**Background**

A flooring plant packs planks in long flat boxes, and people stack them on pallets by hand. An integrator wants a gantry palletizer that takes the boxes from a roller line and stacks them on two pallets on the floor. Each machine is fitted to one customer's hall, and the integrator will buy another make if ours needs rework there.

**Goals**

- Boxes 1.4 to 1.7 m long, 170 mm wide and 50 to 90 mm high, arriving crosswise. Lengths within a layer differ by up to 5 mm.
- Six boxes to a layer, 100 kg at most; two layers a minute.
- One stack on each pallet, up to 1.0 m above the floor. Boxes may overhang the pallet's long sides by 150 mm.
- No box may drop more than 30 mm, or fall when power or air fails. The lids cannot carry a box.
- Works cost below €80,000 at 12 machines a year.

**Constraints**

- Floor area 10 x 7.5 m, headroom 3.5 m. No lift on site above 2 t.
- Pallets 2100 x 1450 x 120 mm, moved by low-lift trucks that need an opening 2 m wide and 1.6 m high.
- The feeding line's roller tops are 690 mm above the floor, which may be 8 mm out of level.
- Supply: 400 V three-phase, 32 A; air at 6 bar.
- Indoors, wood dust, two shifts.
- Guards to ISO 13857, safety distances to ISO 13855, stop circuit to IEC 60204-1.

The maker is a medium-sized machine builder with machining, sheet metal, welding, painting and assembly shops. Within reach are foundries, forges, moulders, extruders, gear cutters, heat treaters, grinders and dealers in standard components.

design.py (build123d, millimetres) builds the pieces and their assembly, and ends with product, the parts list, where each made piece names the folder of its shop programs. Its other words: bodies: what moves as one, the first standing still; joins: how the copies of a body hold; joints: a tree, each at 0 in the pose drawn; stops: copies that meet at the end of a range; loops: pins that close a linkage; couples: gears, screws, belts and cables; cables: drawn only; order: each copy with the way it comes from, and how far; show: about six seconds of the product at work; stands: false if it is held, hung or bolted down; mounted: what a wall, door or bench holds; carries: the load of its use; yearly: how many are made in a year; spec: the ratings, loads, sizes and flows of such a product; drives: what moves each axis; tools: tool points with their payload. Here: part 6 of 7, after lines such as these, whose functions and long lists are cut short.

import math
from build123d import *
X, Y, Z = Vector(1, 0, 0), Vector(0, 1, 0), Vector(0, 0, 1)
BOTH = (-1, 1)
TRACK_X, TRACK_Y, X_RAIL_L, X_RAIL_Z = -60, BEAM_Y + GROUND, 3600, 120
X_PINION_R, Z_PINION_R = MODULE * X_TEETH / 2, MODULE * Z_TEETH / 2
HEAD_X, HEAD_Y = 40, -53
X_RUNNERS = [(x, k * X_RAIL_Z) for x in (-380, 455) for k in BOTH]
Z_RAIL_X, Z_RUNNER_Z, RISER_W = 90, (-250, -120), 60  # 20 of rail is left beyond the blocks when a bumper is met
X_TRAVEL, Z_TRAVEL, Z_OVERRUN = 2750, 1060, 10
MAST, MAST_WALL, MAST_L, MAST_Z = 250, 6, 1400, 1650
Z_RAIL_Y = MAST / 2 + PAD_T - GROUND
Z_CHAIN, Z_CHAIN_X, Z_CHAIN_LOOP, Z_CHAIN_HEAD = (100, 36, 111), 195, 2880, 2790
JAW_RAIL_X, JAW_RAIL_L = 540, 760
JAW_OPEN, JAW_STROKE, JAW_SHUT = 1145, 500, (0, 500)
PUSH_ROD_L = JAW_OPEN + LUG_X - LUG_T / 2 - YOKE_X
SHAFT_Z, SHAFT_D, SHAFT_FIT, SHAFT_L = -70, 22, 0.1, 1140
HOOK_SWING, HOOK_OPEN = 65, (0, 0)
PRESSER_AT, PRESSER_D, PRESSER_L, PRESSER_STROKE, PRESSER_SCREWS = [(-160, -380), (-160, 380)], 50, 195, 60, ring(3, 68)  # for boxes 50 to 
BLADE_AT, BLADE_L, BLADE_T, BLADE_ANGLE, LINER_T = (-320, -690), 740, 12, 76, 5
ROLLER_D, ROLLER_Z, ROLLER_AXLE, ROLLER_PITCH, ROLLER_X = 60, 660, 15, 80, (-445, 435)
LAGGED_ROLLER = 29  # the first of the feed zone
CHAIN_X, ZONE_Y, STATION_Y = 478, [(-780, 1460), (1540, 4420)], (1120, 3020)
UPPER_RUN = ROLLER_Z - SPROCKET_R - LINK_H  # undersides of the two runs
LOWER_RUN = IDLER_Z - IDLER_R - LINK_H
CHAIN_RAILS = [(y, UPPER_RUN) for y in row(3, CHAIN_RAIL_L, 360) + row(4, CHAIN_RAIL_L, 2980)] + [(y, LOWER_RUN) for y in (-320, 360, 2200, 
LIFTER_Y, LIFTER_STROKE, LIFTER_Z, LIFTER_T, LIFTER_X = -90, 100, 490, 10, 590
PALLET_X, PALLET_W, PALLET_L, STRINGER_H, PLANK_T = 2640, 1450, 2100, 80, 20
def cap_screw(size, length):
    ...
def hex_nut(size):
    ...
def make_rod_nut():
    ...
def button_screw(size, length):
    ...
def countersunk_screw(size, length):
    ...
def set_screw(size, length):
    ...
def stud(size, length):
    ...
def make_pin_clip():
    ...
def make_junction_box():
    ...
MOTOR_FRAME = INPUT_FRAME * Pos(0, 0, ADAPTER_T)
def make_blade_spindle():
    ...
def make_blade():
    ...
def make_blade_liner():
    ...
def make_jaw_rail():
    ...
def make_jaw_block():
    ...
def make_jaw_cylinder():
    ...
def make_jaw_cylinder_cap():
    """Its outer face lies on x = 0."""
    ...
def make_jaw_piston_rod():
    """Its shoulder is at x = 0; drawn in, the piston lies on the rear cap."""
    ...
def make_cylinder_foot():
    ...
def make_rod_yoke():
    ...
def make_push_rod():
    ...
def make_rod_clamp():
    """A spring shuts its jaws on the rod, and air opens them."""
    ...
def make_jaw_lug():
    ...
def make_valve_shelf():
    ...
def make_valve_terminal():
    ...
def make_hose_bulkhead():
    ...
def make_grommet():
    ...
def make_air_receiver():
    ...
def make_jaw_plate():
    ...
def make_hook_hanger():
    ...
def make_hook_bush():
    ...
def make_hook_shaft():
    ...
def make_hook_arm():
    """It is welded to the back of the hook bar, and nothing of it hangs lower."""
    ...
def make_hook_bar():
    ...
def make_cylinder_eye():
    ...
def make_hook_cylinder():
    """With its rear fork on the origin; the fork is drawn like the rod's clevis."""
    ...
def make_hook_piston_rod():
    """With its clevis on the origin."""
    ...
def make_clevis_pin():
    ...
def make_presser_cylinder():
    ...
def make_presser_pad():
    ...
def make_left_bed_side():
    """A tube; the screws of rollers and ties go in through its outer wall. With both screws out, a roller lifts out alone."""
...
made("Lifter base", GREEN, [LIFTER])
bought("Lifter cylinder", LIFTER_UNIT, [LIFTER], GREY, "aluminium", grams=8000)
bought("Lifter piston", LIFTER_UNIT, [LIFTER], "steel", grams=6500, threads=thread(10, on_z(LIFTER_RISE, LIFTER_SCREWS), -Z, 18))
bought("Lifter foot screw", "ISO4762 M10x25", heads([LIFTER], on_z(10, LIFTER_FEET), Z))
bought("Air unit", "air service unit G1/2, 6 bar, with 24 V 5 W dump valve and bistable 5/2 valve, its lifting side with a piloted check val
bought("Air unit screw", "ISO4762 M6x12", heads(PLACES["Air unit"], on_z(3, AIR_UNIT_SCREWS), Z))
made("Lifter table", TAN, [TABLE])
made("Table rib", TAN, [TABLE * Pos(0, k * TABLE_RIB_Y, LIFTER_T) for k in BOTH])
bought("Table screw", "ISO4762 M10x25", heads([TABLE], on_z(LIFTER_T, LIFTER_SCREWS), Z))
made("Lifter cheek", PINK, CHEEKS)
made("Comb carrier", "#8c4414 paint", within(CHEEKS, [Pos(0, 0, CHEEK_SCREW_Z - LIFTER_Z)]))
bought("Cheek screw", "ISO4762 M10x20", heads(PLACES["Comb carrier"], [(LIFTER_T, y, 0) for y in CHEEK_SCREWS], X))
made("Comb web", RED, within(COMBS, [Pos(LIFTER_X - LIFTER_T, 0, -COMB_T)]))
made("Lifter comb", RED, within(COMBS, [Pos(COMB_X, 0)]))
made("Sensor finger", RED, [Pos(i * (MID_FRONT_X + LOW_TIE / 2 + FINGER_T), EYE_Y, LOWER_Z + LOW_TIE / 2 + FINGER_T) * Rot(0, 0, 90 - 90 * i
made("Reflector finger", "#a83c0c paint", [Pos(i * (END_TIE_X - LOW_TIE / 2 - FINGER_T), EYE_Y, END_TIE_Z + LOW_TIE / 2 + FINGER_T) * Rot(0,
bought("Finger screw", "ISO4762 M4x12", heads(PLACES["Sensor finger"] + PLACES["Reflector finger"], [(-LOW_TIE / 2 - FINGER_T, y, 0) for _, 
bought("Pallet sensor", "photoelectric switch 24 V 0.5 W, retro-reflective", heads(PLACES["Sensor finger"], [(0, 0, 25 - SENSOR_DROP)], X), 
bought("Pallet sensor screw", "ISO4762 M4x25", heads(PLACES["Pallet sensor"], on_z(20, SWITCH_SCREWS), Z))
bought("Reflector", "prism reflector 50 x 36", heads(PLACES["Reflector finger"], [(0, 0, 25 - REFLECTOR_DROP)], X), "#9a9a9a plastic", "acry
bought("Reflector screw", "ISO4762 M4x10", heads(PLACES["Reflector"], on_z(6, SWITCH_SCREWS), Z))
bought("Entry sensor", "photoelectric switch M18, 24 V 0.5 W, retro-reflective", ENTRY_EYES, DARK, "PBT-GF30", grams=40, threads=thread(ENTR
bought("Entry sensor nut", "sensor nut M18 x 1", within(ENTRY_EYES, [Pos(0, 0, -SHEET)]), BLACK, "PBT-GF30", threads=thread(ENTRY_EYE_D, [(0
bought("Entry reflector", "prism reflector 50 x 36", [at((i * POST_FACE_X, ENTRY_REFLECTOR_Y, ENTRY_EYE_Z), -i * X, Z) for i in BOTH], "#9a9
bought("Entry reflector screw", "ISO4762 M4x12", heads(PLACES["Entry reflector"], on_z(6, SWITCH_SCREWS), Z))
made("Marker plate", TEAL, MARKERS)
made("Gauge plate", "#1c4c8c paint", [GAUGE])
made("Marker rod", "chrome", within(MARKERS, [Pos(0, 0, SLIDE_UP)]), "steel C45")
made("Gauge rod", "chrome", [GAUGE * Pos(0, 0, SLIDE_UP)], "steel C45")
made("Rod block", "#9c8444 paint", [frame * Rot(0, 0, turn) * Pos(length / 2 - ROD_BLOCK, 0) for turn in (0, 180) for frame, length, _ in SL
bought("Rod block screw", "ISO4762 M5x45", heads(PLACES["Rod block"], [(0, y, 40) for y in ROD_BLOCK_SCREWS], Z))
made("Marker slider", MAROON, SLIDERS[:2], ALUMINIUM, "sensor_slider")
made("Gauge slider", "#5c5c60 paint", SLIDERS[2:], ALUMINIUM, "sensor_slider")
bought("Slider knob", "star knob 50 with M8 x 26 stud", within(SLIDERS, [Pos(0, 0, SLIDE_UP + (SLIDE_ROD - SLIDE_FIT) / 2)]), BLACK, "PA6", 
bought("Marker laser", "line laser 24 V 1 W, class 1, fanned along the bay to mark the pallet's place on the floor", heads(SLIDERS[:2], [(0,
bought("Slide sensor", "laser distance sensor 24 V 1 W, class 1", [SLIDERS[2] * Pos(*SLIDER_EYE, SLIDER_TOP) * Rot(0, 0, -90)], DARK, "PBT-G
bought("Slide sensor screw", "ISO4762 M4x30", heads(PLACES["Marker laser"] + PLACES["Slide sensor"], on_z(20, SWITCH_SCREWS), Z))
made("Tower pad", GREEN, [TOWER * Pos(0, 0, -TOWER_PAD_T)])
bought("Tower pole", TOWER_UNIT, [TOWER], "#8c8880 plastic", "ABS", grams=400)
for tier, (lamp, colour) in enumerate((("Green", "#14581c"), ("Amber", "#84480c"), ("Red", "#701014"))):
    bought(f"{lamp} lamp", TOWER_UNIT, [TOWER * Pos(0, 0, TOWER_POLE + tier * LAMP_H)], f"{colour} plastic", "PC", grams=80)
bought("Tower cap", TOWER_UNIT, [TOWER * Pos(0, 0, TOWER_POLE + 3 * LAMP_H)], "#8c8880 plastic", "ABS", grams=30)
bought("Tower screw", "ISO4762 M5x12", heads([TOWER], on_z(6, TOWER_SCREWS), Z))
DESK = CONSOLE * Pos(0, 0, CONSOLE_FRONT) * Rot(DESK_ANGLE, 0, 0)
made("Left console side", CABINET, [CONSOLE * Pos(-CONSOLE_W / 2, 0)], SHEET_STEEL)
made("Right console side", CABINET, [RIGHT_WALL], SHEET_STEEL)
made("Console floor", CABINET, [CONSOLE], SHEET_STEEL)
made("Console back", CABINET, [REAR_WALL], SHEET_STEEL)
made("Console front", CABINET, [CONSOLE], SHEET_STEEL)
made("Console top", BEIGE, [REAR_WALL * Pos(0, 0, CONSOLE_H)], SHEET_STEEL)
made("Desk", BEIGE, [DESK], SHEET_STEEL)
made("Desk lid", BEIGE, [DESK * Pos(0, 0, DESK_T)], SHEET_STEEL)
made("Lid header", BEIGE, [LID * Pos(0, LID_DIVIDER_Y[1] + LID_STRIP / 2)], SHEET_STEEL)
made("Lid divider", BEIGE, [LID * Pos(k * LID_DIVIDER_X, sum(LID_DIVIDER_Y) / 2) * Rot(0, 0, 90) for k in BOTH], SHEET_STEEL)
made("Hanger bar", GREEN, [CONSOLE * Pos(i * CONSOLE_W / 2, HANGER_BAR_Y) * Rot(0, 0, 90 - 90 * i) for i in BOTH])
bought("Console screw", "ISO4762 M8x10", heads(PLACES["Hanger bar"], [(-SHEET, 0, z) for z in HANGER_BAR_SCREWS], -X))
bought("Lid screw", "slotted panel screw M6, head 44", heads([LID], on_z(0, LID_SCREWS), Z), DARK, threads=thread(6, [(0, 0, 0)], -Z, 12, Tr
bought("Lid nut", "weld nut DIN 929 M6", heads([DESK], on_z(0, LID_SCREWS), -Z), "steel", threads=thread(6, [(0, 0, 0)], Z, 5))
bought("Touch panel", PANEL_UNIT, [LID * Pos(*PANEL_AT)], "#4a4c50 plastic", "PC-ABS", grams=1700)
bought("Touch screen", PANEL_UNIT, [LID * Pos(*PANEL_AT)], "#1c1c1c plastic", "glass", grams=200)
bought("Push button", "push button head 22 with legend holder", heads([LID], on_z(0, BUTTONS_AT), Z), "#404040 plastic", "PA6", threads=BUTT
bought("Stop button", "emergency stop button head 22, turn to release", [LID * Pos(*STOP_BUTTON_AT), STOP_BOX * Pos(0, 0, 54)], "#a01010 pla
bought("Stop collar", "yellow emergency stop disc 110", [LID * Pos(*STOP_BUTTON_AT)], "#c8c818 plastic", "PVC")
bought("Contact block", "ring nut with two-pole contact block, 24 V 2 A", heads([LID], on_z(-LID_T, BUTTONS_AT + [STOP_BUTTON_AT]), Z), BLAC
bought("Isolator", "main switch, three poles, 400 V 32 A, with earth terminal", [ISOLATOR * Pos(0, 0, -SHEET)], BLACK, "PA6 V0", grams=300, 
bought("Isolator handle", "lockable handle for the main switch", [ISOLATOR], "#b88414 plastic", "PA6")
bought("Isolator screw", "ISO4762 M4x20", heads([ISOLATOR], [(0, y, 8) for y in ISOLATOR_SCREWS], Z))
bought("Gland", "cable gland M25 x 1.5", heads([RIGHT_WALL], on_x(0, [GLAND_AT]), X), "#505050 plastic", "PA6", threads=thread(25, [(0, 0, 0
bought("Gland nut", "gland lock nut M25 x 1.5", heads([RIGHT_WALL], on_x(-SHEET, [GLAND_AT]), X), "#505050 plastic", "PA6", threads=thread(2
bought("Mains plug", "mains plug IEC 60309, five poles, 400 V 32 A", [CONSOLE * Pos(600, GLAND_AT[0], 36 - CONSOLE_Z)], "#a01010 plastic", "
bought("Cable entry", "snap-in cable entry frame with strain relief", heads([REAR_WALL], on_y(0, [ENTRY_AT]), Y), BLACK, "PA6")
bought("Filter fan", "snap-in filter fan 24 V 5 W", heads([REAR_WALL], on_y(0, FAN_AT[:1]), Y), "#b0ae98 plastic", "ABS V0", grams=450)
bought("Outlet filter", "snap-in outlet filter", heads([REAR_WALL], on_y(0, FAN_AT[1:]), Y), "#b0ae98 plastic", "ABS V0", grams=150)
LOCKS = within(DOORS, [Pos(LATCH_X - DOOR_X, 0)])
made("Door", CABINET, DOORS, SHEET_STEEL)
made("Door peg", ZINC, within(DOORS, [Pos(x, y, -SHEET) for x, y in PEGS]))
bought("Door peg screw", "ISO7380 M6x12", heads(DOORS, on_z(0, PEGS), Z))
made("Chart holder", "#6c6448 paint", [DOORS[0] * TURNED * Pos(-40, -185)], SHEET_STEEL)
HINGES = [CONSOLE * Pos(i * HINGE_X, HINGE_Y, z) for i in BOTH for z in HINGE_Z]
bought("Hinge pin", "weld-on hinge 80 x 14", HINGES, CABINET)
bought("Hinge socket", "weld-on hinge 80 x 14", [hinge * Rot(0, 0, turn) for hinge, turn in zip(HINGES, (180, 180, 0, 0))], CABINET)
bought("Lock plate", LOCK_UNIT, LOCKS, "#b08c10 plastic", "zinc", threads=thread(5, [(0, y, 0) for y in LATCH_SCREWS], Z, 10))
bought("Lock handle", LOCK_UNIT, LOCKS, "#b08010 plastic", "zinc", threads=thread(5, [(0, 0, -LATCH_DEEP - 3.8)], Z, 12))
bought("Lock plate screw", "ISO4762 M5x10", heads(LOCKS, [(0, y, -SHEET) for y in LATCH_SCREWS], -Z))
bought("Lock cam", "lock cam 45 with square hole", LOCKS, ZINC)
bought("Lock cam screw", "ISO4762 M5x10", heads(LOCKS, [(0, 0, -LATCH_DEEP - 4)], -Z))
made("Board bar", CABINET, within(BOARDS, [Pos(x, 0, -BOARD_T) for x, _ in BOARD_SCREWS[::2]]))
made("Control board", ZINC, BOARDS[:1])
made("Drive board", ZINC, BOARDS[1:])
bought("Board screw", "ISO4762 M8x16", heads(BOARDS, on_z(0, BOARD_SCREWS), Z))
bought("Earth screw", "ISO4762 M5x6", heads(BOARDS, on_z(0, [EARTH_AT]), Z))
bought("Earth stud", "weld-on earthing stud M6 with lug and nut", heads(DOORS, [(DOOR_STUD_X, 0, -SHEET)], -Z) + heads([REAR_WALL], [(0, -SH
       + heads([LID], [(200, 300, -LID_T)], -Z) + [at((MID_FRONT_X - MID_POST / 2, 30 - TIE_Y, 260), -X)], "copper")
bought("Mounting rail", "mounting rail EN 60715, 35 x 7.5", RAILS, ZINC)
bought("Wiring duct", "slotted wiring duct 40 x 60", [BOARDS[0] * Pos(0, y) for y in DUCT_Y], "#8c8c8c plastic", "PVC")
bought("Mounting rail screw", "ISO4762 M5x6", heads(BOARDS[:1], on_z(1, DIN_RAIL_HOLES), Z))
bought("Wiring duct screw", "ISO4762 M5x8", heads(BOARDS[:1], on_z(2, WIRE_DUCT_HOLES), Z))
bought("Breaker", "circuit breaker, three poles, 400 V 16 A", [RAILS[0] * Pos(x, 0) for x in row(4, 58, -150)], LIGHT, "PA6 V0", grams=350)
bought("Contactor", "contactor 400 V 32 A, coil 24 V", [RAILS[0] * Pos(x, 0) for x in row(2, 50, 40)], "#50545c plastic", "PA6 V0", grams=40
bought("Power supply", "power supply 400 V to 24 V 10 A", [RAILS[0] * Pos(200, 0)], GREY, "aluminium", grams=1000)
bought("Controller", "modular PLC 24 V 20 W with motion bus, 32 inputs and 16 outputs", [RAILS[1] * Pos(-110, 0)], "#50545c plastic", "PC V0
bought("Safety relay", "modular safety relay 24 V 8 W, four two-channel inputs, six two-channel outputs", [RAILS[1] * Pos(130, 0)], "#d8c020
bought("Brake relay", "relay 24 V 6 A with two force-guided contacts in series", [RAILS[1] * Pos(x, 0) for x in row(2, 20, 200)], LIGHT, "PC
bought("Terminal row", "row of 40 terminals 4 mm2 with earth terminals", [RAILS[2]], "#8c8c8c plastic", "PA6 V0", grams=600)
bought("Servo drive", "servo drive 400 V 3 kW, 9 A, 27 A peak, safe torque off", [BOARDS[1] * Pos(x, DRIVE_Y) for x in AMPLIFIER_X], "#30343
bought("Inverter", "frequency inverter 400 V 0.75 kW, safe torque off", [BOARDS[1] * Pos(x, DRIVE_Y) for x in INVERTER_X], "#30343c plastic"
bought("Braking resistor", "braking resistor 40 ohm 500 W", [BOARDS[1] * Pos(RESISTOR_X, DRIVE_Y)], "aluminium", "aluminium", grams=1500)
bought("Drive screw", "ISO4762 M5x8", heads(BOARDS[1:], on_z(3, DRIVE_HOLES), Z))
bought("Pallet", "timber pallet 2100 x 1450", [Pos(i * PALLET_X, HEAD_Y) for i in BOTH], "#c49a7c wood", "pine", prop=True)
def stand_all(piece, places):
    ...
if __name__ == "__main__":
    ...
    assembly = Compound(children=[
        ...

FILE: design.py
        *stand_all(make_blade_spindle(), PLACES["Blade spindle"]),  # Blade spindle
        *stand_all(cap_screw(8, 25), PLACES["Actuator screw"]),  # Actuator screw
        *stand_all(make_blade(), PLACES["Blade"]),  # Blade
        *stand_all(countersunk_screw(8, 25), PLACES["Blade screw"]),  # Blade screw
        *stand_all(make_blade_liner(), PLACES["Blade liner"]),  # Blade liner
        *stand_all(countersunk_screw(5, 16), PLACES["Liner screw"]),  # Liner screw
        *stand_all(make_jaw_rail(), PLACES["Jaw rail"]),  # Jaw rail
        *stand_all(make_jaw_block(), PLACES["Jaw block"]),  # Jaw block
        *stand_all(cap_screw(5, 16), PLACES["Jaw rail screw"]),  # Jaw rail screw
        *stand_all(make_jaw_cylinder(), PLACES["Jaw cylinder"]),  # Jaw cylinder
        *stand_all(make_jaw_cylinder_cap(), PLACES["Jaw cylinder cap"]),  # Jaw cylinder cap
        *stand_all(make_jaw_piston_rod(), PLACES["Jaw piston rod"]),  # Jaw piston rod
        *stand_all(make_cylinder_foot(), PLACES["Cylinder foot"]),  # Cylinder foot
        *stand_all(cap_screw(8, 20), PLACES["Cylinder screw"]),  # Cylinder screw
        *stand_all(cap_screw(8, 20), PLACES["Cylinder foot screw"]),  # Cylinder foot screw
        *stand_all(make_rod_yoke(), PLACES["Rod yoke"]),  # Rod yoke
        *stand_all(make_rod_nut(), PLACES["Rod nut"]),  # Rod nut
        *stand_all(make_push_rod(), PLACES["Push rod"]),  # Push rod
        *stand_all(make_rod_clamp(), PLACES["Rod clamp"]),  # Rod clamp
        *stand_all(cap_screw(6, 100), PLACES["Rod clamp screw"]),  # Rod clamp screw
        *stand_all(cap_screw(12, 40), PLACES["Yoke screw"]),  # Yoke screw
        *stand_all(cap_screw(12, 45), PLACES["Push rod screw"]),  # Push rod screw
        *stand_all(make_valve_shelf(), PLACES["Valve shelf"]),  # Valve shelf
        *stand_all(cap_screw(6, 16), PLACES["Shelf screw"]),  # Shelf screw
        *stand_all(make_valve_terminal(), PLACES["Valve terminal"]),  # Valve terminal
        *stand_all(make_junction_box(), PLACES["Junction box"]),  # Junction box
        *stand_all(cap_screw(5, 10), PLACES["Box screw"]),  # Box screw
        *stand_all(make_hose_bulkhead(), PLACES["Hose bulkhead"]),  # Hose bulkhead
        *stand_all(make_grommet(), PLACES["Grommet"]),  # Grommet
        *stand_all(cap_screw(6, 16), PLACES["Bulkhead screw"]),  # Bulkhead screw
        *stand_all(make_air_receiver(), PLACES["Air receiver"]),  # Air receiver
        *stand_all(cap_screw(5, 10), PLACES["Receiver screw"]),  # Receiver screw
        *stand_all(make_jaw_plate(), PLACES["Jaw plate"]),  # Jaw plate
        *stand_all(cap_screw(5, 20), PLACES["Jaw block screw"]),  # Jaw block screw
        *stand_all(make_jaw_lug(), PLACES["Jaw lug"]),  # Jaw lug
        *stand_all(cap_screw(10, 35), PLACES["Jaw lug screw"]),  # Jaw lug screw
        *stand_all(make_hook_hanger(), PLACES["Hook hanger"]),  # Hook hanger
        *stand_all(cap_screw(8, 30), PLACES["Hanger screw"]),  # Hanger screw
        *stand_all(make_hook_bush(), PLACES["Hook bush"]),  # Hook bush
        *stand_all(make_hook_shaft(), PLACES["Hook shaft"]),  # Hook shaft
        *stand_all(make_hook_arm(), PLACES["Hook arm"]),  # Hook arm
        *stand_all(make_hook_bar(), PLACES["Hook bar"]),  # Hook bar
        *stand_all(set_screw(6, 16), PLACES["Arm set screw"]),  # Arm set screw
        *stand_all(make_cylinder_eye(), PLACES["Cylinder eye"]),  # Cylinder eye
        *stand_all(cap_screw(8, 25), PLACES["Eye screw"]),  # Eye screw
        *stand_all(make_hook_cylinder(), PLACES["Hook cylinder"]),  # Hook cylinder
        *stand_all(make_hook_piston_rod(), PLACES["Hook piston rod"]),  # Hook piston rod
        *stand_all(make_clevis_pin(), PLACES["Clevis pin"]),  # Clevis pin
        *stand_all(make_pin_clip(), PLACES["Pin clip"]),  # Pin clip
        *stand_all(make_presser_cylinder(), PLACES["Presser cylinder"]),  # Presser cylinder
        *stand_all(make_presser_pad(), PLACES["Presser pad"]),  # Presser pad
        *stand_all(cap_screw(5, 20), PLACES["Presser screw"]),  # Presser screw
        *stand_all(make_left_bed_side(), PLACES["Left bed side"]),  # Left bed side
        *stand_all(make_right_bed_side(), PLACES["Right bed side"]),  # Right bed side
        *stand_all(make_front_chain_tray(), PLACES["Front chain tray"]),  # Front chain tray
        *stand_all(make_middle_chain_tray(), PLACES["Middle chain tray"]),  # Middle chain tray
        *stand_all(make_rear_chain_tray(), PLACES["Rear chain tray"]),  # Rear chain tray
        *stand_all(make_tray_cap(), PLACES["Tray cap"]),  # Tray cap
        *stand_all(make_splice_bar(), PLACES["Splice bar"]),  # Splice bar
        *stand_all(make_tail_bar(), PLACES["Tail bar"]),  # Tail bar
        *stand_all(make_bed_tie(), PLACES["Bed tie"]),  # Bed tie
        *stand_all(cap_screw(8, 20), PLACES["Bed tie screw"]),  # Bed tie screw
        *stand_all(make_roller_axle(), PLACES["Roller axle"]),  # Roller axle
        *stand_all(make_roller(), PLACES["Roller"]),  # Roller
        *stand_all(make_lagged_roller(), PLACES["Lagged roller"]),  # Lagged roller
        *stand_all(cap_screw(8, 20), PLACES["Axle screw"]),  # Axle screw
        *stand_all(make_layer_chain(), PLACES["Layer chain"]),  # Layer chain
        *stand_all(make_feed_chain(), PLACES["Feed chain"]),  # Feed chain
        *stand_all(make_idler_boss(), PLACES["Idler boss"]),  # Idler boss
        *stand_all(make_idler_axle(), PLACES["Idler axle"]),  # Idler axle
        *stand_all(make_idler(), PLACES["Idler"]),  # Idler
        *stand_all(cap_screw(12, 50), PLACES["Idler screw"]),  # Idler screw
        *stand_all(cap_screw(12, 45), PLACES["Snub screw"]),  # Snub screw
        *stand_all(make_chain_rail(), PLACES["Chain rail"]),  # Chain rail
        *stand_all(cap_screw(6, 16), PLACES["Chain rail screw"]),  # Chain rail screw
        *stand_all(make_jack_post(), PLACES["Jack post"]),  # Jack post
        *stand_all(make_jack_cap(), PLACES["Jack cap"]),  # Jack cap
        *stand_all(make_jack_lug(), PLACES["Jack lug"]),  # Jack lug
        *stand_all(stud(16, 100), PLACES["Jack stud"]),  # Jack stud
        *stand_all(hex_nut(16), PLACES["Jack lock nut"]),  # Jack lock nut
        *stand_all(hex_nut(16), PLACES["Jack lower nut"]),  # Jack lower nut
        *stand_all(hex_nut(16), PLACES["Jack upper nut"]),  # Jack upper nut
        *stand_all(make_leg(), PLACES["Leg"]),  # Leg
        *stand_all(make_leg_plug(), PLACES["Leg plug"]),  # Leg plug
        *stand_all(make_leg_plate(), PLACES["Leg plate"]),  # Leg plate
        *stand_all(cap_screw(8, 20), PLACES["Leg screw"]),  # Leg screw
        *stand_all(make_levelling_foot(), PLACES["Levelling foot"]),  # Levelling foot
        *stand_all(make_stand_cross_tie(), PLACES["Stand cross tie"]),  # Stand cross tie
        *stand_all(make_stand_long_tie(), PLACES["Stand long tie"]),  # Stand long tie
        *stand_all(make_motor_plate(), PLACES["Motor plate"]),  # Motor plate
        *stand_all(make_gearmotor(), PLACES["Gearmotor"]),  # Gearmotor
        *stand_all(make_gearmotor_shaft(), PLACES["Gearmotor shaft"]),  # Gearmotor shaft
        *stand_all(cap_screw(8, 20), PLACES["Gearmotor screw"]),  # Gearmotor screw
        *stand_all(make_motor_sprocket(), PLACES["Motor sprocket"]),  # Motor sprocket
        *stand_all(set_screw(8, 12), PLACES["Sprocket screw"]),  # Sprocket screw
        *stand_all(make_guard_spacer(), PLACES["Guard spacer"]),  # Guard spacer
        *stand_all(make_chain_guard(), PLACES["Chain guard"]),  # Chain guard
        *stand_all(cap_screw(6, 65), PLACES["Chain guard screw"]),  # Chain guard screw
        *stand_all(make_tail_plate(), PLACES["Tail plate"]),  # Tail plate
        *stand_all(make_end_stop(), PLACES["End stop"]),  # End stop
        *stand_all(cap_screw(8, 16), PLACES["End stop screw"]),  # End stop screw
        *stand_all(make_rivet_nut(), PLACES["Rivet nut"]),  # Rivet nut
        *stand_all(make_arrival_sensor(), PLACES["Arrival sensor"]),  # Arrival sensor
        *stand_all(cap_screw(4, 25), PLACES["Arrival sensor screw"]),  # Arrival sensor screw
        *stand_all(make_box_counter(), PLACES["Box counter"]),  # Box counter
        *stand_all(cap_screw(4, 25), PLACES["Box counter screw"]),  # Box counter screw
        *stand_all(make_lifter_base(), PLACES["Lifter base"]),  # Lifter base
        *stand_all(make_lifter_cylinder(), PLACES["Lifter cylinder"]),  # Lifter cylinder
        *stand_all(make_lifter_piston(), PLACES["Lifter piston"]),  # Lifter piston
        *stand_all(cap_screw(10, 25), PLACES["Lifter foot screw"]),  # Lifter foot screw
        *stand_all(make_air_unit(), PLACES["Air unit"]),  # Air unit
        *stand_all(cap_screw(6, 12), PLACES["Air unit screw"]),  # Air unit screw
        *stand_all(make_lifter_table(), PLACES["Lifter table"]),  # Lifter table
        *stand_all(make_table_rib(), PLACES["Table rib"]),  # Table rib
        *stand_all(cap_screw(10, 25), PLACES["Table screw"]),  # Table screw
        *stand_all(make_lifter_cheek(), PLACES["Lifter cheek"]),  # Lifter cheek
        *stand_all(make_comb_carrier(), PLACES["Comb carrier"]),  # Comb carrier
        *stand_all(cap_screw(10, 20), PLACES["Cheek screw"]),  # Cheek screw
        *stand_all(make_comb_web(), PLACES["Comb web"]),  # Comb web
        *stand_all(make_lifter_comb(), PLACES["Lifter comb"]),  # Lifter comb
        *stand_all(make_sensor_finger(), PLACES["Sensor finger"]),  # Sensor finger
        *stand_all(make_reflector_finger(), PLACES["Reflector finger"]),  # Reflector finger
        *stand_all(cap_screw(4, 12), PLACES["Finger screw"]),  # Finger screw
        *stand_all(make_pallet_sensor(), PLACES["Pallet sensor"]),  # Pallet sensor
        *stand_all(cap_screw(4, 25), PLACES["Pallet sensor screw"]),  # Pallet sensor screw
        *stand_all(make_reflector(), PLACES["Reflector"]),  # Reflector
        *stand_all(cap_screw(4, 10), PLACES["Reflector screw"]),  # Reflector screw
        *stand_all(make_entry_sensor(), PLACES["Entry sensor"]),  # Entry sensor
        *stand_all(make_entry_sensor_nut(), PLACES["Entry sensor nut"]),  # Entry sensor nut
        *stand_all(make_entry_reflector(), PLACES["Entry reflector"]),  # Entry reflector
        *stand_all(cap_screw(4, 12), PLACES["Entry reflector screw"]),  # Entry reflector screw
        *stand_all(make_marker_plate(), PLACES["Marker plate"]),  # Marker plate
        *stand_all(make_gauge_plate(), PLACES["Gauge plate"]),  # Gauge plate

        *stand_all(make_marker_rod(), PLACES["Marker rod"]),  # Marker rod
        *stand_all(make_gauge_rod(), PLACES["Gauge rod"]),  # Gauge rod
        *stand_all(make_rod_block(), PLACES["Rod block"]),  # Rod block
        *stand_all(cap_screw(5, 45), PLACES["Rod block screw"]),  # Rod block screw
        *stand_all(make_sensor_slider(), PLACES["Marker slider"]),  # Marker slider
        *stand_all(make_sensor_slider(), PLACES["Gauge slider"]),  # Gauge slider
        *stand_all(make_slider_knob(), PLACES["Slider knob"]),  # Slider knob
        *stand_all(make_marker_laser(), PLACES["Marker laser"]),  # Marker laser
        *stand_all(make_slide_sensor(), PLACES["Slide sensor"]),  # Slide sensor
        *stand_all(cap_screw(4, 30), PLACES["Slide sensor screw"]),  # Slide sensor screw
        *stand_all(make_tower_pad(), PLACES["Tower pad"]),  # Tower pad
        *stand_all(make_tower_pole(), PLACES["Tower pole"]),  # Tower pole
        *stand_all(make_green_lamp(), PLACES["Green lamp"]),  # Green lamp
        *stand_all(make_amber_lamp(), PLACES["Amber lamp"]),  # Amber lamp
        *stand_all(make_red_lamp(), PLACES["Red lamp"]),  # Red lamp
        *stand_all(make_tower_cap(), PLACES["Tower cap"]),  # Tower cap
        *stand_all(cap_screw(5, 12), PLACES["Tower screw"]),  # Tower screw
        *stand_all(make_left_console_side(), PLACES["Left console side"]),  # Left console side
        *stand_all(make_right_console_side(), PLACES["Right console side"]),  # Right console side
        *stand_all(make_console_floor(), PLACES["Console floor"]),  # Console floor
        *stand_all(make_console_back(), PLACES["Console back"]),  # Console back
        *stand_all(make_console_front(), PLACES["Console front"]),  # Console front
        *stand_all(make_console_top(), PLACES["Console top"]),  # Console top
        *stand_all(make_desk(), PLACES["Desk"]),  # Desk
        *stand_all(make_desk_lid(), PLACES["Desk lid"]),  # Desk lid
        *stand_all(make_lid_header(), PLACES["Lid header"]),  # Lid header
        *stand_all(make_lid_divider(), PLACES["Lid divider"]),  # Lid divider
        *stand_all(make_hanger_bar(), PLACES["Hanger bar"]),  # Hanger bar
        *stand_all(cap_screw(8, 10), PLACES["Console screw"]),  # Console screw
        *stand_all(make_lid_screw(), PLACES["Lid screw"]),  # Lid screw
        *stand_all(make_lid_nut(), PLACES["Lid nut"]),  # Lid nut
        *stand_all(make_touch_panel(), PLACES["Touch panel"]),  # Touch panel
        *stand_all(make_touch_screen(), PLACES["Touch screen"]),  # Touch screen
        *stand_all(make_push_button(), PLACES["Push button"]),  # Push button
        *stand_all(make_stop_button(), PLACES["Stop button"]),  # Stop button
        *stand_all(make_stop_collar(), PLACES["Stop collar"]),  # Stop collar
        *stand_all(make_contact_block(), PLACES["Contact block"]),  # Contact block
        *stand_all(make_isolator(), PLACES["Isolator"]),  # Isolator
        *stand_all(make_isolator_handle(), PLACES["Isolator handle"]),  # Isolator handle
        *stand_all(cap_screw(4, 20), PLACES["Isolator screw"]),  # Isolator screw
        *stand_all(make_gland(), PLACES["Gland"]),  # Gland
        *stand_all(make_gland_nut(), PLACES["Gland nut"]),  # Gland nut
        *stand_all(make_mains_plug(), PLACES["Mains plug"]),  # Mains plug
        *stand_all(make_cable_entry(), PLACES["Cable entry"]),  # Cable entry
        *stand_all(make_filter_fan(), PLACES["Filter fan"]),  # Filter fan
        *stand_all(make_outlet_filter(), PLACES["Outlet filter"]),  # Outlet filter
        *stand_all(make_door(), PLACES["Door"]),  # Door
        *stand_all(make_door_peg(), PLACES["Door peg"]),  # Door peg
        *stand_all(button_screw(6, 12), PLACES["Door peg screw"]),  # Door peg screw
        *stand_all(make_chart_holder(), PLACES["Chart holder"]),  # Chart holder
        *stand_all(make_hinge_pin(), PLACES["Hinge pin"]),  # Hinge pin
        *stand_all(make_hinge_socket(), PLACES["Hinge socket"]),  # Hinge socket
        *stand_all(make_lock_plate(), PLACES["Lock plate"]),  # Lock plate
        *stand_all(make_lock_handle(), PLACES["Lock handle"]),  # Lock handle
        *stand_all(cap_screw(5, 10), PLACES["Lock plate screw"]),  # Lock plate screw
        *stand_all(make_lock_cam(), PLACES["Lock cam"]),  # Lock cam
        *stand_all(cap_screw(5, 10), PLACES["Lock cam screw"]),  # Lock cam screw
        *stand_all(make_board_bar(), PLACES["Board bar"]),  # Board bar
        *stand_all(make_control_board(), PLACES["Control board"]),  # Control board
        *stand_all(make_drive_board(), PLACES["Drive board"]),  # Drive board
        *stand_all(cap_screw(8, 16), PLACES["Board screw"]),  # Board screw
        *stand_all(cap_screw(5, 6), PLACES["Earth screw"]),  # Earth screw
        *stand_all(make_earth_stud(), PLACES["Earth stud"]),  # Earth stud
        *stand_all(make_mounting_rail(), PLACES["Mounting rail"]),  # Mounting rail
        *stand_all(make_wiring_duct(), PLACES["Wiring duct"]),  # Wiring duct
        *stand_all(cap_screw(5, 6), PLACES["Mounting rail screw"]),  # Mounting rail screw
        *stand_all(cap_screw(5, 8), PLACES["Wiring duct screw"]),  # Wiring duct screw
        *stand_all(make_breaker(), PLACES["Breaker"]),  # Breaker
        *stand_all(make_contactor(), PLACES["Contactor"]),  # Contactor
        *stand_all(make_power_supply(), PLACES["Power supply"]),  # Power supply
        *stand_all(make_controller(), PLACES["Controller"]),  # Controller
        *stand_all(make_safety_relay(), PLACES["Safety relay"]),  # Safety relay
        *stand_all(make_brake_relay(), PLACES["Brake relay"]),  # Brake relay
        *stand_all(make_terminal_row(), PLACES["Terminal row"]),  # Terminal row
        *stand_all(make_servo_drive(), PLACES["Servo drive"]),  # Servo drive
        *stand_all(make_inverter(), PLACES["Inverter"]),  # Inverter
        *stand_all(make_braking_resistor(), PLACES["Braking resistor"]),  # Braking resistor
        *stand_all(cap_screw(5, 8), PLACES["Drive screw"]),  # Drive screw
        *stand_all(make_pallet(), PLACES["Pallet"]),  # Pallet
    ])


# ---------------------------------------------------------------- the product


def every(*names):
    return [f"{name}-{k + 1}" for name in names for k in range(len(PLACES[name]))]


def share(part, *names, of=2):
    """The copies that belong to one of several like units."""
    return [copy for name in names for n in [len(PLACES[name]) // of] for copy in every(name)[part * n:(part + 1) * n]]


def place_of(copy):
    name, _, number = copy.rpartition("-")
    return PLACES[name][int(number) - 1]


def spot(frame, *point):
    return [round(v, 3) for v in (frame * Pos(*point)).position]


def way_of(frame, way):
    return [round(v, 5) + 0.0 for v in (frame * Pos(way)).position - frame.position]


def joined(copies, others, count=1, how="weld"):
    """Each copy to the nearest of the others."""
    return [[copy, other, how] for copy in copies for other in sorted(others, key=lambda o: (place_of(o).position - place_of(copy).position).length)[:count]]


def put(copies, way, travel=100):
    return [{"put": copies, "from": list(way), "travel": travel}]


def fit(copies, way=Z, travel=60):
    """A step for each direction that the copies' own way takes."""
    steps = {}
    for copy in copies:
        steps.setdefault(tuple(way_of(place_of(copy), way)), []).append(copy)
    return [{"put": some, "from": list(direction), "travel": travel} for direction, some in steps.items()]


def screw(copies):
    """Screws and nuts come in along their own axis."""
    what = PIECES[copies[0].rpartition("-")[0]]["bought"]
    return fit(copies, Z, 20 + float(what.rpartition("x")[2] if what.startswith(("ISO", "ROD")) and "x" in what else 130))


def singly(copies, way, travel=100):
    return [step for copy in copies for step in fit([copy], way, travel)]


def first(*copies):
    return [{"put": list(copies)}]


def steer(copies, *moves):
    """The moves lead from the place outward."""
    return [{"put": copies, "path": [[round(v, 3) for v in move] for move in moves]}]


def group(name, steps, *moves):
    """Built aside, then brought in."""
    return [{"group": name, "steps": steps}] + (steer([f"@{name}"], *moves) if moves else first(f"@{name}"))


PADS, PLATES, JOINT_SCREWS = every("Joint pad"), every("Joint plate"), every("Joint bolt")
CORNER_POSTS = every("Front left post", "Rear left post", "Front right post", "Rear right post")
MIDDLE_POSTS = every("Left middle post", "Right middle post", "Rear middle post")
FLANGES, WEBS = every("Left front flange", "Right front flange", "Rear flange"), every("Left web", "Right web")
SHELLS = every("Roller")[:LAGGED_ROLLER] + every("Lagged roller") + every("Roller")[LAGGED_ROLLER:]
GUARD_PARTS = [(share(k, f"{kind} guard rail", of=n), stiles, every(f"{kind} mesh")[k], angles) for kind, n, k, stiles, angles in (
    [(kind, 2, k, share(2 * m + k, "Guard stile", of=4), share(2 * m + k, "Long guard angle", of=4)) for m, kind in enumerate(("End", "Rear")) for k in (0, 1)]
    + [(kind, 1, 0, every(f"{kind} guard stile"), share(m, "Short guard angle")) for m, kind in enumerate(("Infeed", "Desk"))])]
CABINET_SIDES = every("Left console side", "Right console side")
TRAYS, TROUGHS = every("Front chain tray", "Middle chain tray", "Rear chain tray"), every("Trough angle")
MODULES = every("Breaker", "Contactor", "Power supply", "Controller", "Safety relay", "Brake relay", "Terminal row")

joins = (
    joined(CORNER_POSTS, every("Foot plate")) + joined(every("Foot gusset"), CORNER_POSTS) + joined(every("Foot gusset"), every("Foot plate"))
    + joined(CORNER_POSTS + every("End cap", "Beam pad", "Marker plate") + PADS[:4], every("End beam")) + joined(every("End tie"), CORNER_POSTS, 2)
    + joined(PADS[4:6], CORNER_POSTS) + joined(PADS[6:8] + PLATES[8:] + every("Shoe upright", "Hanger bar"), MIDDLE_POSTS) + joined(every("Shoe upright"), every("Shoe plate"))
    + joined(PLATES[:4] + PADS[8:] + every("Curtain panel"), every("Long tie")) + joined(every("Long tie")[::2], every("Long tie")[1::2]) + joined(every("Tower pad"), every("Long tie"), 2)
    + joined(PLATES[4:8], every("Brace")) + joined(every("Rear cross tie"), MIDDLE_POSTS[2:], 2)
    + joined(every("Lower side tie", "Upper side tie"), MIDDLE_POSTS[:2]) + joined(every("Lower side tie", "Upper side tie"), every("Rear cross tie"))
    + joined(every("Side strut"), every("Lower side tie")) + joined(every("Side strut", "Gauge plate"), every("Upper side tie"))
    + joined(every("Bearer", "Light bearer", "Trunking"), every("Upper side tie"), 2) + joined(every("Lifter base"), every("Bearer"), 2)
    + joined(every("Jack post"), ["Bearer-1", "Light bearer-1", "Rear cross tie-2"]) + joined(every("Jack cap"), every("Jack post"))
    + [[a, b, "weld"] for k in (0, 1) for a, b in ((FLANGES[k], WEBS[k]), (FLANGES[2 + k], WEBS[k]), (FLANGES[k], f"Beam end plate-{k + 1}"), (FLANGES[2 + k], f"Beam end plate-{k + 1}"),
                                                 (WEBS[k], f"Beam end plate-{k + 1}"), (FLANGES[2 * k], FLANGES[2 * k + 1]))] + [[*WEBS, "weld"]]
    + [[copy, other, "weld"] for k in (0, 1) for name in ("Beam diaphragm", "Beam sole") for copy in share(k, name) for other in FLANGES[k::2]]
    + [[copy, WEBS[k], "weld"] for k in (0, 1) for copy in share(k, "Beam diaphragm")] + [[*every("Beam sole"), "weld"]]
    + joined(every("Beam seat", "Seat gusset"), every("Beam end plate")) + joined(every("Seat gusset"), every("Beam seat")) + joined(every("Chain strap"), FLANGES[1::2], 2)
    + [pair for rails, stiles, mesh, angles in GUARD_PARTS for pair in joined(rails, stiles, 2) + joined([mesh], rails + stiles, 4) + joined(angles, stiles)]
    + joined(TROUGHS, WEBS[:1]) + joined(TROUGHS[2:] + every("Glide bar"), WEBS[1:]) + joined(every("Glide bar"), TROUGHS[2:]) + [[f"Beam doubler-{k + 1}", FLANGES[k], "weld"] for k in (0, 1)]
    + joined(every("Buffer gusset"), every("Buffer bracket")) + joined(every("Travel standoff", "Lift standoff", "Setting lug"), every("Reducer mount")) + joined(every("Stop box pad"), MIDDLE_POSTS)
    + joined(every("Deck post"), every("Deck")) + joined(every("Mast flange", "Rail pad", "Mast rib", "Rack fin", "Lug pad"), every("Mast"))
    + joined(every("Lug pad"), every("Rail pad"), 2) + joined(every("Stop lug"), every("Lug pad"))
    + joined(every("Gripper cross bar", "Gripper centre plate"), every("Gripper beam"), 2) + joined(every("Right end plate", "Left end plate"), every("Gripper cross bar"))
    + [pair for k in (0, 1) for pair in joined(share(k, "Outrigger side"), share(k, "Gripper beam")) + joined(share(k, "Outrigger cap", "Outrigger cover", "Outrigger floor"), share(k, "Outrigger side"), 2)]
    + joined(every("Hook arm"), every("Hook bar"))
    + joined(every("Jack lug", "Tail plate"), every("Left bed side", "Right bed side")) + joined(TRAYS + every("Tray cap", "Idler boss", "Splice bar", "Tail bar"), every("Right bed side"))
    + [[f"Motor plate-{k + 1}", tray, "weld"] for k in (0, 1) for tray in TRAYS[k:k + 2]] + joined(every("Leg plug", "Leg plate"), every("Leg"))
    + joined(every("Stand cross tie", "Stand long tie"), every("Leg"), 2)
    + joined(every("Lifter cheek", "Table rib"), every("Lifter table")) + joined(every("Table rib"), every("Lifter cheek"), 2) + joined(every("Comb carrier", "Lifter comb"), every("Comb web"))
    + joined(every("Console floor", "Console back", "Console front", "Console top", "Desk"), CABINET_SIDES, 2) + joined(every("Console back", "Console front"), every("Console floor"))
    + joined(every("Console top", "Board bar"), every("Console back")) + joined(every("Desk"), every("Console top", "Console front"), 2)
    + joined(every("Hinge pin"), every("Console front")) + joined(every("Hinge socket", "Chart holder"), every("Door")) + joined(every("Lid nut"), every("Desk"))
    + joined(every("Lid header", "Lid divider"), every("Desk lid"))
    + [[stud, host, "weld"] for stud, host in zip(every("Earth stud"), every("Door", "Console back", "Desk lid", "Right middle post"))]
    + joined(every("Seat dowel"), every("Beam pad"), how="press") + joined(every("Mast dowel"), every("Mast flange"), how="press") + joined(every("Hook bush"), every("Hook hanger"), how="press")
    + [[pin, FLANGES[place_of(pin).position.X > 0], "press"] for pin in every("Datum pin", "Travel rack dowel", "Buffer dowel")] + joined(every("Lift rack dowel"), every("Rack fin"), how="press")
    + joined(every("Striker dowel", "Travel standoff dowel", "Lift standoff dowel"), every("Carriage plate"), how="press")
    + [[nut, side, "crimp"] for k, side in enumerate(every("Left bed side", "Right bed side")) for nut in share(k, "Rivet nut")]
    + [[module, "Mounting rail-" + str(1 + (k > 6) + (k > 10)), "snap"] for k, module in enumerate(MODULES)]
    + joined(every("Grommet"), every("Hose bulkhead"), how="snap")
    + joined(every("Touch screen"), every("Touch panel"), how="glue") + joined(every("Touch panel"), every("Desk lid"), how="snap") + joined(every("Cable entry", "Filter fan", "Outlet filter"), every("Console back"), how="snap"))

HANDS, ENDS = ("right", "left"), ("front", "rear")
bodies = {
    "frame": [],
    "carriage": every("Carriage plate", "Travel block", "Travel block screw", "Block riser", "Lift block", "Lift block screw", "Striker", "Striker screw", "Striker dowel", "Stop block", "Stop block screw", "Bumper",
                      "Limit switch", "Limit switch screw", "Balancer bracket", "Balancer bracket screw", "Slider screw", "Balancer slider", "Deck", "Deck post", "Deck post screw", "Reducer mount",
                      "Setting lug", "Setting screw", "Setting nut",
                      "Reducer screw", "Adapter screw", "Motor screw", "Chain guide", "Guide screw", "Lift chain foot", "Lift chain foot screw", "Lift chain foot nut", "Travel chain tow", "Chain tow screw",
                      *[f"{axis} {part}" for axis in DRIVES for part in ("standoff", "standoff screw", "standoff dowel", "reducer", "motor adapter", "motor", "brake", "encoder")])
    + every("Junction box")[:2] + every("Box screw")[:4],
    "mast": every("Mast", "Mast flange", "Rail pad", "Mast rib", "Rack fin", "Lift rail", "Lift rail screw", "Lift rack", "Lift rack screw", "Lift rack dowel", "Lug pad", "Stop lug", "Mast cover", "Cover screw",
                  "Mast duct", "Mast duct screw", "Crown block", "Crown plate", "Crown screw", "Lift chain head", "Lift chain head screw", "Balancer barrel", "Balancer cap", "Balancer screw", "Gripper beam",
                  "Gripper cross bar", "Gripper centre plate", "Right end plate", "Left end plate", "Mast screw", "Mast dowel", "Outrigger side", "Outrigger cap", "Outrigger floor", "Blade actuator",
                  "Outrigger cover", "Rod clamp", "Rod clamp screw",
                  "Actuator screw", "Jaw rail", "Jaw rail screw", "Jaw cylinder", "Jaw cylinder cap", "Cylinder foot", "Cylinder screw", "Cylinder foot screw", "Valve shelf", "Shelf screw",
                  "Valve terminal", "Hose bulkhead", "Grommet", "Bulkhead screw", "Air receiver", "Receiver screw") + every("Junction box")[2:] + every("Box screw")[4:],
    "lifter": every("Lifter piston", "Lifter table", "Table rib", "Table screw", "Lifter cheek", "Comb carrier", "Cheek screw", "Comb web", "Lifter comb")}
joints, loops, couples, drives = [], [], [], []


def joint(name, kind, on, moves, frame, way, copies=None, **more):
    if copies:
        bodies[moves] = copies
    joints.append({"name": name, "type": kind, "on": on, "moves": moves, "at": spot(frame, 0, 0, 0), "axis": way_of(frame, way), **more})


def drive(name, by, rated, peak, speed, brake=False):
    drives.append({"joint": name, "by": by, "rated": rated, "peak": peak, "speed": speed, "brake": brake})


joint("travel", "slide", "frame", "carriage", BACK, X, range=[-X_TRAVEL, X_TRAVEL])
joint("lift", "slide", "carriage", "mast", HEAD * Pos(0, Z_RAIL_Y, sum(Z_RUNNER_Z) / 2), Z, range=[-Z_TRAVEL, Z_OVERRUN], after={"travel": PALLET_X - HEAD_X})  # all the way down only over a pallet
joint("travel chain", "slide", "frame", "travel chain", PLACES["Travel chain bend"][0], X, every("Travel chain bend"), lifts_off=True)
joint("lift chain", "slide", "carriage", "lift chain", PLACES["Lift chain bend"][0] * Pos(Z_CHAIN[2], 0), Z, every("Lift chain bend"))
for k, (axis, (frame, ratio, *_)) in enumerate(DRIVES.items()):
    name, radius = axis.lower(), (X_PINION_R, Z_PINION_R)[k]
    joint(f"{name} pinion", "hinge", "carriage", f"{name} pinion", frame, Z, every(f"{axis} pinion", f"{axis} worm wheel") + share(k, "Pinion key", "End washer", "Lock washer", "End screw"))
    joint(f"{name} rotor", "hinge", "carriage", f"{name} rotor", frame * MOTOR_FRAME, Z, every(f"{axis} rotor", f"{axis} worm"))
    couples += [{"follows": f"{name} pinion", "drive": name, "ratio": math.degrees(1 / radius), "between": every(f"{axis} pinion", f"{axis} rack")},
                {"follows": f"{name} chain", "drive": name, "ratio": 0.5, "cable": True},
                {"follows": f"{name} rotor", "drive": f"{name} pinion", "ratio": ratio, "between": [f"{axis} worm-1", f"{axis} worm wheel-1"], "unit": True}]
drive("travel", every("Travel motor", "Travel rotor"), 1370, 4100, 1000, True)  # 14 N m x 5 x 0.88 on a radius of 45; the servo drive limits the speed, for the sake of the buffers
drive("lift", every("Lift motor", "Lift rotor"), 4990, 12000, 490, True)
for k, hand in enumerate(HANDS):
    joint(f"{hand} jaw", "slide", "mast", f"{hand} jaw", JAWS[k] * Pos(-335, 0, -SHAFT_Z), -X,
          share(k, "Jaw plate", "Jaw block", "Jaw block screw", "Jaw lug", "Jaw lug screw", "Push rod", "Push rod screw", "Yoke screw", "Rod yoke", "Rod nut", "Jaw piston rod", "Hook hanger",
                "Hanger screw", "Hook bush", "Cylinder eye", "Eye screw", "Presser cylinder", "Presser screw"), range=[-JAW_SHUT[k], JAW_STROKE - JAW_SHUT[k]])
    joint(f"{hand} hook", "hinge", f"{hand} jaw", f"{hand} hook", JAWS[k], -Y, share(k, "Hook shaft", "Hook arm", "Hook bar", "Arm set screw"), range=[-HOOK_OPEN[k], HOOK_SWING - HOOK_OPEN[k]])
    joint(f"{hand} barrel", "hinge", f"{hand} jaw", f"{hand} barrel", BARRELS[k], Y, share(k, "Hook cylinder") + share(k, "Clevis pin", "Pin clip", of=4))
    joint(f"{hand} piston", "slide", f"{hand} barrel", f"{hand} piston", BARRELS[k] * Pos(190, 0), X, share(k, "Hook piston rod") + share(2 + k, "Clevis pin", "Pin clip", of=4))
    loops.append({"between": [f"{hand} piston", f"{hand} hook"], "at": spot(CLEVISES[k], 0, 0, 0), "axis": way_of(JAWS[k], Y)})
    joint(f"{ENDS[k]} blade", "hinge", "mast", f"{ENDS[k]} blade", TURNERS[k], -Z, share(k, "Blade spindle", "Blade", "Blade screw", "Blade liner", "Liner screw"), range=[0, BLADE_ANGLE])
    drive(f"{hand} jaw", share(k, "Jaw cylinder", "Jaw piston rod"), 1510, 1680, 300, True)  # opening at 6 bar; it closes with 470 at 1.5 bar until the hook bar squares the boxes, and the rod clamp holds it there
    drive(f"{hand} hook", share(k, "Hook cylinder", "Hook piston rod"), 255, 390, 90, True)  # 4400 N on a lever of 58, swung out, to 89, swung in, where the end lock holds it without air
    drive(f"{ENDS[k]} blade", share(k, "Blade actuator", "Blade spindle"), 50, 60, 90)  # sagging boxes drag with 25 N m
    for n in (2 * k + 1, 2 * k + 2):
        joint(f"pad {n}", "slide", f"{hand} jaw", f"pad {n}", PRESSERS[n - 1], -Z, [f"Presser pad-{n}"], range=[0, PRESSER_STROKE])
        drive(f"pad {n}", [f"Presser cylinder-{n}", f"Presser pad-{n}"], 160, 190, 200)  # at 1.5 bar
joint("lifter", "slide", "frame", "lifter", LIFTER, Z, range=[-LIFTER_STROKE, 0])
drive("lifter", every("Lifter cylinder", "Lifter piston"), 4200, 4700, 150, True)  # the end lock holds it up without air
for n, shell in enumerate(SHELLS):
    joint(f"roller {n + 1}", "hinge", "frame", f"roller {n + 1}", ROLLERS[n], X, [shell])
for k, (zone, chain) in enumerate((("conveyor", "Layer chain-1"), ("feed conveyor", "Feed chain-1"))):
    joint(zone, "hinge", "frame", f"{zone} drive", PLACES["Motor sprocket"][k], -X, share(k, "Gearmotor shaft", "Motor sprocket", "Sprocket screw"))
    drive(zone, share(k, "Gearmotor", "Gearmotor shaft"), 105, 190, 378)
    wheels = [(f"roller {n + 1}", SHELLS[n], True) for n in zone_rollers(k)]  # rollers and snub idlers lie outside the loop, and turn against the motor
    for n in (2 * k + 1, 2 * k + 2, 2 * k + 5, 2 * k + 6):
        joint(f"idler {n}", "hinge", "frame", f"idler {n}", place_of(f"Idler-{n}"), X, [f"Idler-{n}"])
        wheels.append((f"idler {n}", f"Idler-{n}", n > len(END_IDLERS)))
    couples += [{"follows": name, "drive": zone, "between": [wheel, f"Motor sprocket-{k + 1}"], "belt": chain, "crossed": outside} for name, wheel, outside in wheels]
for k, (hand, turn) in enumerate(zip(reversed(HANDS), (-Z, Z))):
    joint(f"{hand} door", "hinge", "frame", f"{hand} door", HINGES[2 * k], turn, share(k, "Door", "Door peg", "Door peg screw", "Hinge socket", "Lock plate", "Lock plate screw") + every("Chart holder")[k:] + [f"Earth stud-{k + 1}"],
          range=[0, 185], after={f"{hand} lock": 90}, holds_by="hand")
    joint(f"{hand} lock", "hinge", f"{hand} door", f"{hand} lock", LOCKS[k], Z, share(k, "Lock handle", "Lock cam", "Lock cam screw"))


def end_frame(k):
    inward = X * (1 - 2 * k)
    return (first(f"End beam-{k + 1}") + put(CORNER_POSTS[2 * k:2 * k + 2], -Z) + put(share(k, "Foot plate"), -Z) + put(share(k, "Foot gusset"), Z, 200) + put(share(k, "End tie"), -inward)
            + fit(share(k, "End cap")) + put(share(k, "Beam pad"), Z) + put(PADS[2 * k:2 * k + 2] + PADS[4 + k:5 + k], inward) + put(share(k, "Marker plate"), inward))


middle_frame = (
    first(*every("Rear cross tie")) + put(MIDDLE_POSTS[2:], Y) + put(every("Lower side tie", "Upper side tie"), -Y) + put(MIDDLE_POSTS[:2], -Y) + put(every("Side strut"), X)
    + put(every("Bearer", "Light bearer"), Z) + put(every("Trunking", "Lifter base", "Gauge plate"), -Z, 30) + put(every("Jack post"), Z) + put(every("Jack cap"), Z) + put(PLATES[8:], Z)
    + fit(PADS[6:8]) + fit(every("Hanger bar"), -X) + fit(["Earth stud-5", "Stop box pad-1"]) + fit(every("Shoe upright"), X) + put(every("Shoe plate"), -Z))
main_beam = (
    first(WEBS[0]) + put(WEBS[1:], X) + put(TROUGHS[:2], Z) + put(TROUGHS[2:], Z) + put(every("Glide bar"), Z) + singly(FLANGES[:2], -Y) + singly(FLANGES[2:], Y)
    + put(every("Beam diaphragm"), -Z, 200) + singly(every("Beam sole"), -Z) + put(["Beam end plate-1"], -X) + put(["Beam end plate-2"], X)
    + fit(every("Beam seat"), X) + put(every("Seat gusset", "Chain strap"), Z, 250) + fit(every("Beam doubler")))
track = (
    screw(every("Datum pin")) + singly(every("Travel rail"), Z) + screw(every("Travel rail screw"))
    + [step for k in (0, 1) for step in put(share(k, "Travel block"), X, TRACK_X + X_RAIL_L + 100 - HEAD_X - X_RUNNERS[2 * k][0])]
    + put(every("Travel rack"), -Y) + screw(every("Travel rack screw")) + screw(every("Travel rack dowel")) + fit(every("Zone cam", "Limit cam")) + screw(every("Cam screw"))
    + [step for k in (0, 1) for step in group(f"buffer bracket {k + 1}", first(f"Buffer bracket-{k + 1}") + fit(share(k, "Buffer gusset"), Z, 120), -100 * Y)]
    + screw(every("Buffer bolt")) + screw(every("Buffer dowel"))
    + fit(every("Buffer")) + screw(every("Buffer screw")) + put(every("Travel chain foot", "Travel chain bend", "Travel chain tow"), Z, 400) + screw(every("Chain foot screw")))
mast = (
    first("Mast-1") + put(every("Mast flange"), -Z) + fit(every("Rail pad", "Mast rib")) + fit(every("Lug pad")) + fit(every("Stop lug")) + put(every("Rack fin"), X) + fit(every("Mast dowel"), -Z)
    + put(every("Lift rail"), Y) + screw(every("Lift rail screw")) + put(every("Lift block"), Z, MAST_L) + put(every("Lift rack"), Y) + screw(every("Lift rack screw"))
    + screw(every("Lift rack dowel"))
    + put(every("Balancer barrel", "Balancer cap", "Balancer slider"), -X) + screw(every("Balancer screw"))
    + fit(every("Mast cover", "Mast duct")) + screw(every("Cover screw")) + screw(every("Mast duct screw")) + put(every("Crown block"), -Y) + put(every("Crown plate"), -Y) + screw(every("Crown screw")))
carriage = (
    first("Carriage plate-1") + put(every("Stop block"), -Y) + screw(every("Stop block screw")) + screw(every("Bumper")) + fit(every("Striker", "Limit switch")) + screw(every("Striker screw"))
    + screw(every("Striker dowel")) + screw(every("Limit switch screw")))


def drive_mount(k, axis, way):
    """Screwed and dowelled from the back of the carriage plate, before that goes on the beam."""
    weldment = first(f"Reducer mount-{k + 1}") + singly(every(f"{axis} standoff"), Z) + fit(share(k, "Setting lug"), X)
    return group(f"{axis} mount", weldment, 300 * way) + screw(every(f"{axis} standoff screw")) + screw(every(f"{axis} standoff dowel"))


head = (
    group("mast", mast) + put(every("Block riser"), Y) + group("carriage", carriage, 200 * Y) + screw(every("Lift block screw")) + put(every("Balancer bracket"), -X, 150)
    + screw(every("Balancer bracket screw")) + screw(every("Slider screw")) + drive_mount(0, "Travel", -Y) + drive_mount(1, "Lift", X))
deck = first("Deck-1") + put(every("Deck post"), -Z) + put(every("Junction box")[:2], Z) + screw(every("Box screw")[:4])
lift_chain = (
    put(every("Chain guide"), Z) + screw(every("Guide screw")) + [{"put": every("Lift chain foot", "Lift chain bend", "Lift chain head"), "in_place": "threaded"}]
    + screw(every("Lift chain foot screw")) + fit(every("Lift chain foot nut"), Z, 20) + screw(every("Lift chain head screw")))


def drive_unit(k, axis):
    reducer = (first(*every(f"{axis} reducer", f"{axis} worm wheel", f"{axis} worm"))
               + group(f"{axis} shaft", first(f"{axis} pinion-1") + fit(share(k, "Pinion key"), X), 200 * Y) + fit(share(k, "End washer"), -Z) + fit(share(k, "Lock washer"), -Z) + screw(share(k, "End screw"))
               + fit(every(f"{axis} motor adapter")) + screw(share(k, "Adapter screw")) + fit(every(f"{axis} motor", f"{axis} rotor", f"{axis} brake", f"{axis} encoder"), Z, 100) + screw(share(k, "Motor screw")))
    jacks = [step for n in (2 * k + 1, 2 * k + 2) for step in group(f"setting screw {n}", first(f"Setting screw-{n}") + fit([f"Setting nut-{n}"], -Z, 40), 30 * Vector(way_of(place_of(f"Setting screw-{n}"), Z)))]
    return group(f"{axis} drive", reducer, -450 * Y) + jacks + put(share(k, "Reducer screw"), -Y, 400)


def gripper_half(k):
    ram = first(*share(k, "Jaw cylinder", "Jaw cylinder cap", "Jaw piston rod")) + fit(share(k, "Cylinder foot"), X, 620) + screw(share(k, "Cylinder screw"))
    hangers = [step for n in range(4 * k + 1, 4 * k + 5) for step in group(f"hanger {n}", first(f"Hook hanger-{n}") + fit([f"Hook bush-{n}"]), 120 * Z)]
    hook = first(*share(k, "Hook arm")) + put(share(k, "Hook bar"), -Z) + hangers + fit(share(k, "Hook shaft"), Y, 1200) + screw(share(k, "Arm set screw"))
    jaw = (first(f"Jaw plate-{k + 1}") + group(f"hook {k + 1}", hook, 250 * (1 - 2 * k) * X) + screw(share(k, "Hanger screw"))  # the shaft lines the hangers up as they are tightened
           + put(share(k, "Presser cylinder", "Presser pad"), Z, 240) + screw(share(k, "Presser screw")) + put(share(k, "Cylinder eye"), -Z) + screw(share(k, "Eye screw")))
    push_rod = first(f"Push rod-{k + 1}") + fit(share(k, "Rod clamp"), X, PUSH_ROD_L)
    pins, (inner_nut, outer_nut) = [f"{name}-{n}" for name in ("Clevis pin", "Pin clip") for n in (k + 1, k + 3)], share(k, "Rod nut")
    return (put(share(k, "Jaw rail"), -Z) + screw(share(k, "Jaw rail screw")) + put(share(k, "Jaw block"), X * (1 - 2 * k), JAW_RAIL_L)
            + group(f"jaw {k + 1}", jaw, -300 * Z) + screw(share(k, "Jaw block screw")) + put(share(k, "Jaw lug"), Z, 200) + screw(share(k, "Jaw lug screw"))
            + group(f"ram {k + 1}", ram, 150 * Z) + screw(share(k, "Cylinder foot screw")) + group(f"push rod {k + 1}", push_rod, 150 * Z) + screw(share(k, "Rod clamp screw"))
            + screw(share(k, "Push rod screw")) + fit([inner_nut]) + fit(share(k, "Rod yoke"), -X) + fit([outer_nut]) + screw(share(k, "Yoke screw"))
            + steer(share(k, "Hook cylinder", "Hook piston rod"), -80 * Z, 260 * (2 * k - 1) * X, -400 * Z) + fit(pins[:2]) + fit(pins[2:], -X, 25))


def blade_unit(k):
    blade = first(f"Blade-{k + 1}") + fit(share(k, "Blade liner")) + screw(share(k, "Liner screw"))
    return put(share(k, "Blade actuator", "Blade spindle"), Z, 180) + screw(share(k, "Actuator screw")) + group(f"blade {k + 1}", blade, -60 * Z) + screw(share(k, "Blade screw"))


gripper = (
    first(*every("Gripper beam")) + put(every("Gripper cross bar"), Z) + put(every("Gripper centre plate", "Right end plate", "Left end plate"), Z) + fit(every("Outrigger side"), -Y)
    + put(every("Outrigger cap", "Outrigger cover"), Z) + put(every("Outrigger floor"), -Z) + put(every("Valve shelf", "Hose bulkhead", "Air receiver"), Z) + fit(every("Grommet"), Z, 15)
    + screw(every("Shelf screw", "Bulkhead screw"))
    + screw(every("Receiver screw")) + put(["Junction box-3", "Valve terminal-1"], Z) + screw(every("Box screw")[4:]) + gripper_half(0) + gripper_half(1) + blade_unit(0) + blade_unit(1))
stand = (
    first(*every("Leg")) + put(every("Stand cross tie", "Stand long tie"), Z, 100) + put(every("Leg plug"), -Z) + fit(every("Leg plate"), X) + put(every("Levelling foot"), -Z))
right_side = (
    first("Right bed side-1") + put(every("Idler boss"), -X) + put(TRAYS, -Z, 120) + put(every("Motor plate"), -X) + fit(every("Tray cap")) + put(every("Splice bar", "Tail bar"), -Z)
    + put(share(1, "Jack lug") + every("Tail plate"), X))
chain_drives = (
    [step for n, idler in enumerate(END_IDLERS) for step in steer([f"Idler axle-{n + 1}", f"Idler-{n + 1}"], (STATION_Y[n // 2] - idler.position.Y) * Y, -300 * Z)] + screw(every("Idler screw"))
    + put(share(1, "Idler axle", "Idler"), -Z) + screw(every("Snub screw"))
    + [step for run in (LOWER_RUN, UPPER_RUN)
       for step in steer([rail for rail, (_, z) in zip(every("Chain rail"), CHAIN_RAILS) if z == run], (ROLLER_Z - run) * Z, -150 * X)] + screw(every("Chain rail screw"))
    + put(every("Gearmotor", "Gearmotor shaft"), -X) + screw(every("Gearmotor screw")) + put(every("Motor sprocket"), X, 45) + screw(every("Sprocket screw"))
    + [{"put": every("Layer chain", "Feed chain"), "in_place": "threaded"}] + fit(every("Guard spacer"), Z, 100) + put(every("Chain guard"), X) + screw(every("Chain guard screw")))
bed = (
    group("right side", right_side) + chain_drives + fit(share(1, "Rivet nut")) + put(every("Bed tie"), -X) + put(every("Roller axle") + SHELLS, -X) + screw(share(1, "Bed tie screw", "Axle screw"))
    + group("left side", first("Left bed side-1") + put(share(0, "Jack lug"), -X) + fit(share(0, "Rivet nut")), -100 * X) + put(share(0, "Bed tie screw", "Axle screw"), -X)
    + put(every("End stop"), Z) + screw(every("End stop screw")) + fit(every("Arrival sensor"), -Z) + screw(every("Arrival sensor screw")))
conveyor = (
    put(every("Lifter cylinder", "Lifter piston", "Air unit", "Box counter"), Z, 250) + screw(every("Lifter foot screw")) + screw(every("Box counter screw")) + screw(every("Air unit screw"))
    + group("table", first("Lifter table-1") + put(every("Table rib"), Z) + fit(every("Lifter cheek"), X), 100 * Z)
    + screw(every("Table screw")) + screw(every("Jack stud")) + fit(every("Jack lock nut"), Z, 100) + fit(every("Jack lower nut")) + group("stand", stand, 100 * Z) + group("bed", bed, 300 * Z)
    + fit(every("Jack upper nut")) + screw(every("Leg screw"))
    + [step for k in (0, 1) for step in group(f"comb {k + 1}", first(f"Comb web-{k + 1}") + put(share(k, "Lifter comb"), Z) + fit(share(k, "Comb carrier"), X), 100 * Z)] + screw(every("Cheek screw")))
cabinet = (
    first("Console back-1") + put(every("Board bar") + ["Earth stud-3"], -Y) + put(every("Console floor"), -Z) + put(CABINET_SIDES[:1], -X) + put(CABINET_SIDES[1:], X)
    + put(every("Console front"), -Y) + put(every("Console top"), Z) + group("desk", first("Desk-1") + fit(every("Lid nut")), 60 * Vector(way_of(DESK, Z))) + put(every("Hinge pin"), -Y)
    + fit(every("Entry sensor")) + [step for side, nut in zip(BOTH, every("Entry sensor nut")) for step in steer([nut], -300 * side * X, -700 * Y)])
lid = (first("Desk lid-1") + fit(["Earth stud-4", "Lid header-1"]) + fit(every("Lid divider")) + fit(every("Touch panel", "Touch screen", "Push button", "Stop collar"), Z, 70) + fit(["Stop button-1"])
       + fit(every("Contact block"), -Z))
control_board = first("Control board-1") + fit(every("Mounting rail", "Wiring duct")) + screw(every("Mounting rail screw")) + screw(every("Wiring duct screw")) + fit(MODULES)
drive_board = first("Drive board-1") + fit(every("Servo drive", "Inverter", "Braking resistor")) + screw(every("Drive screw"))
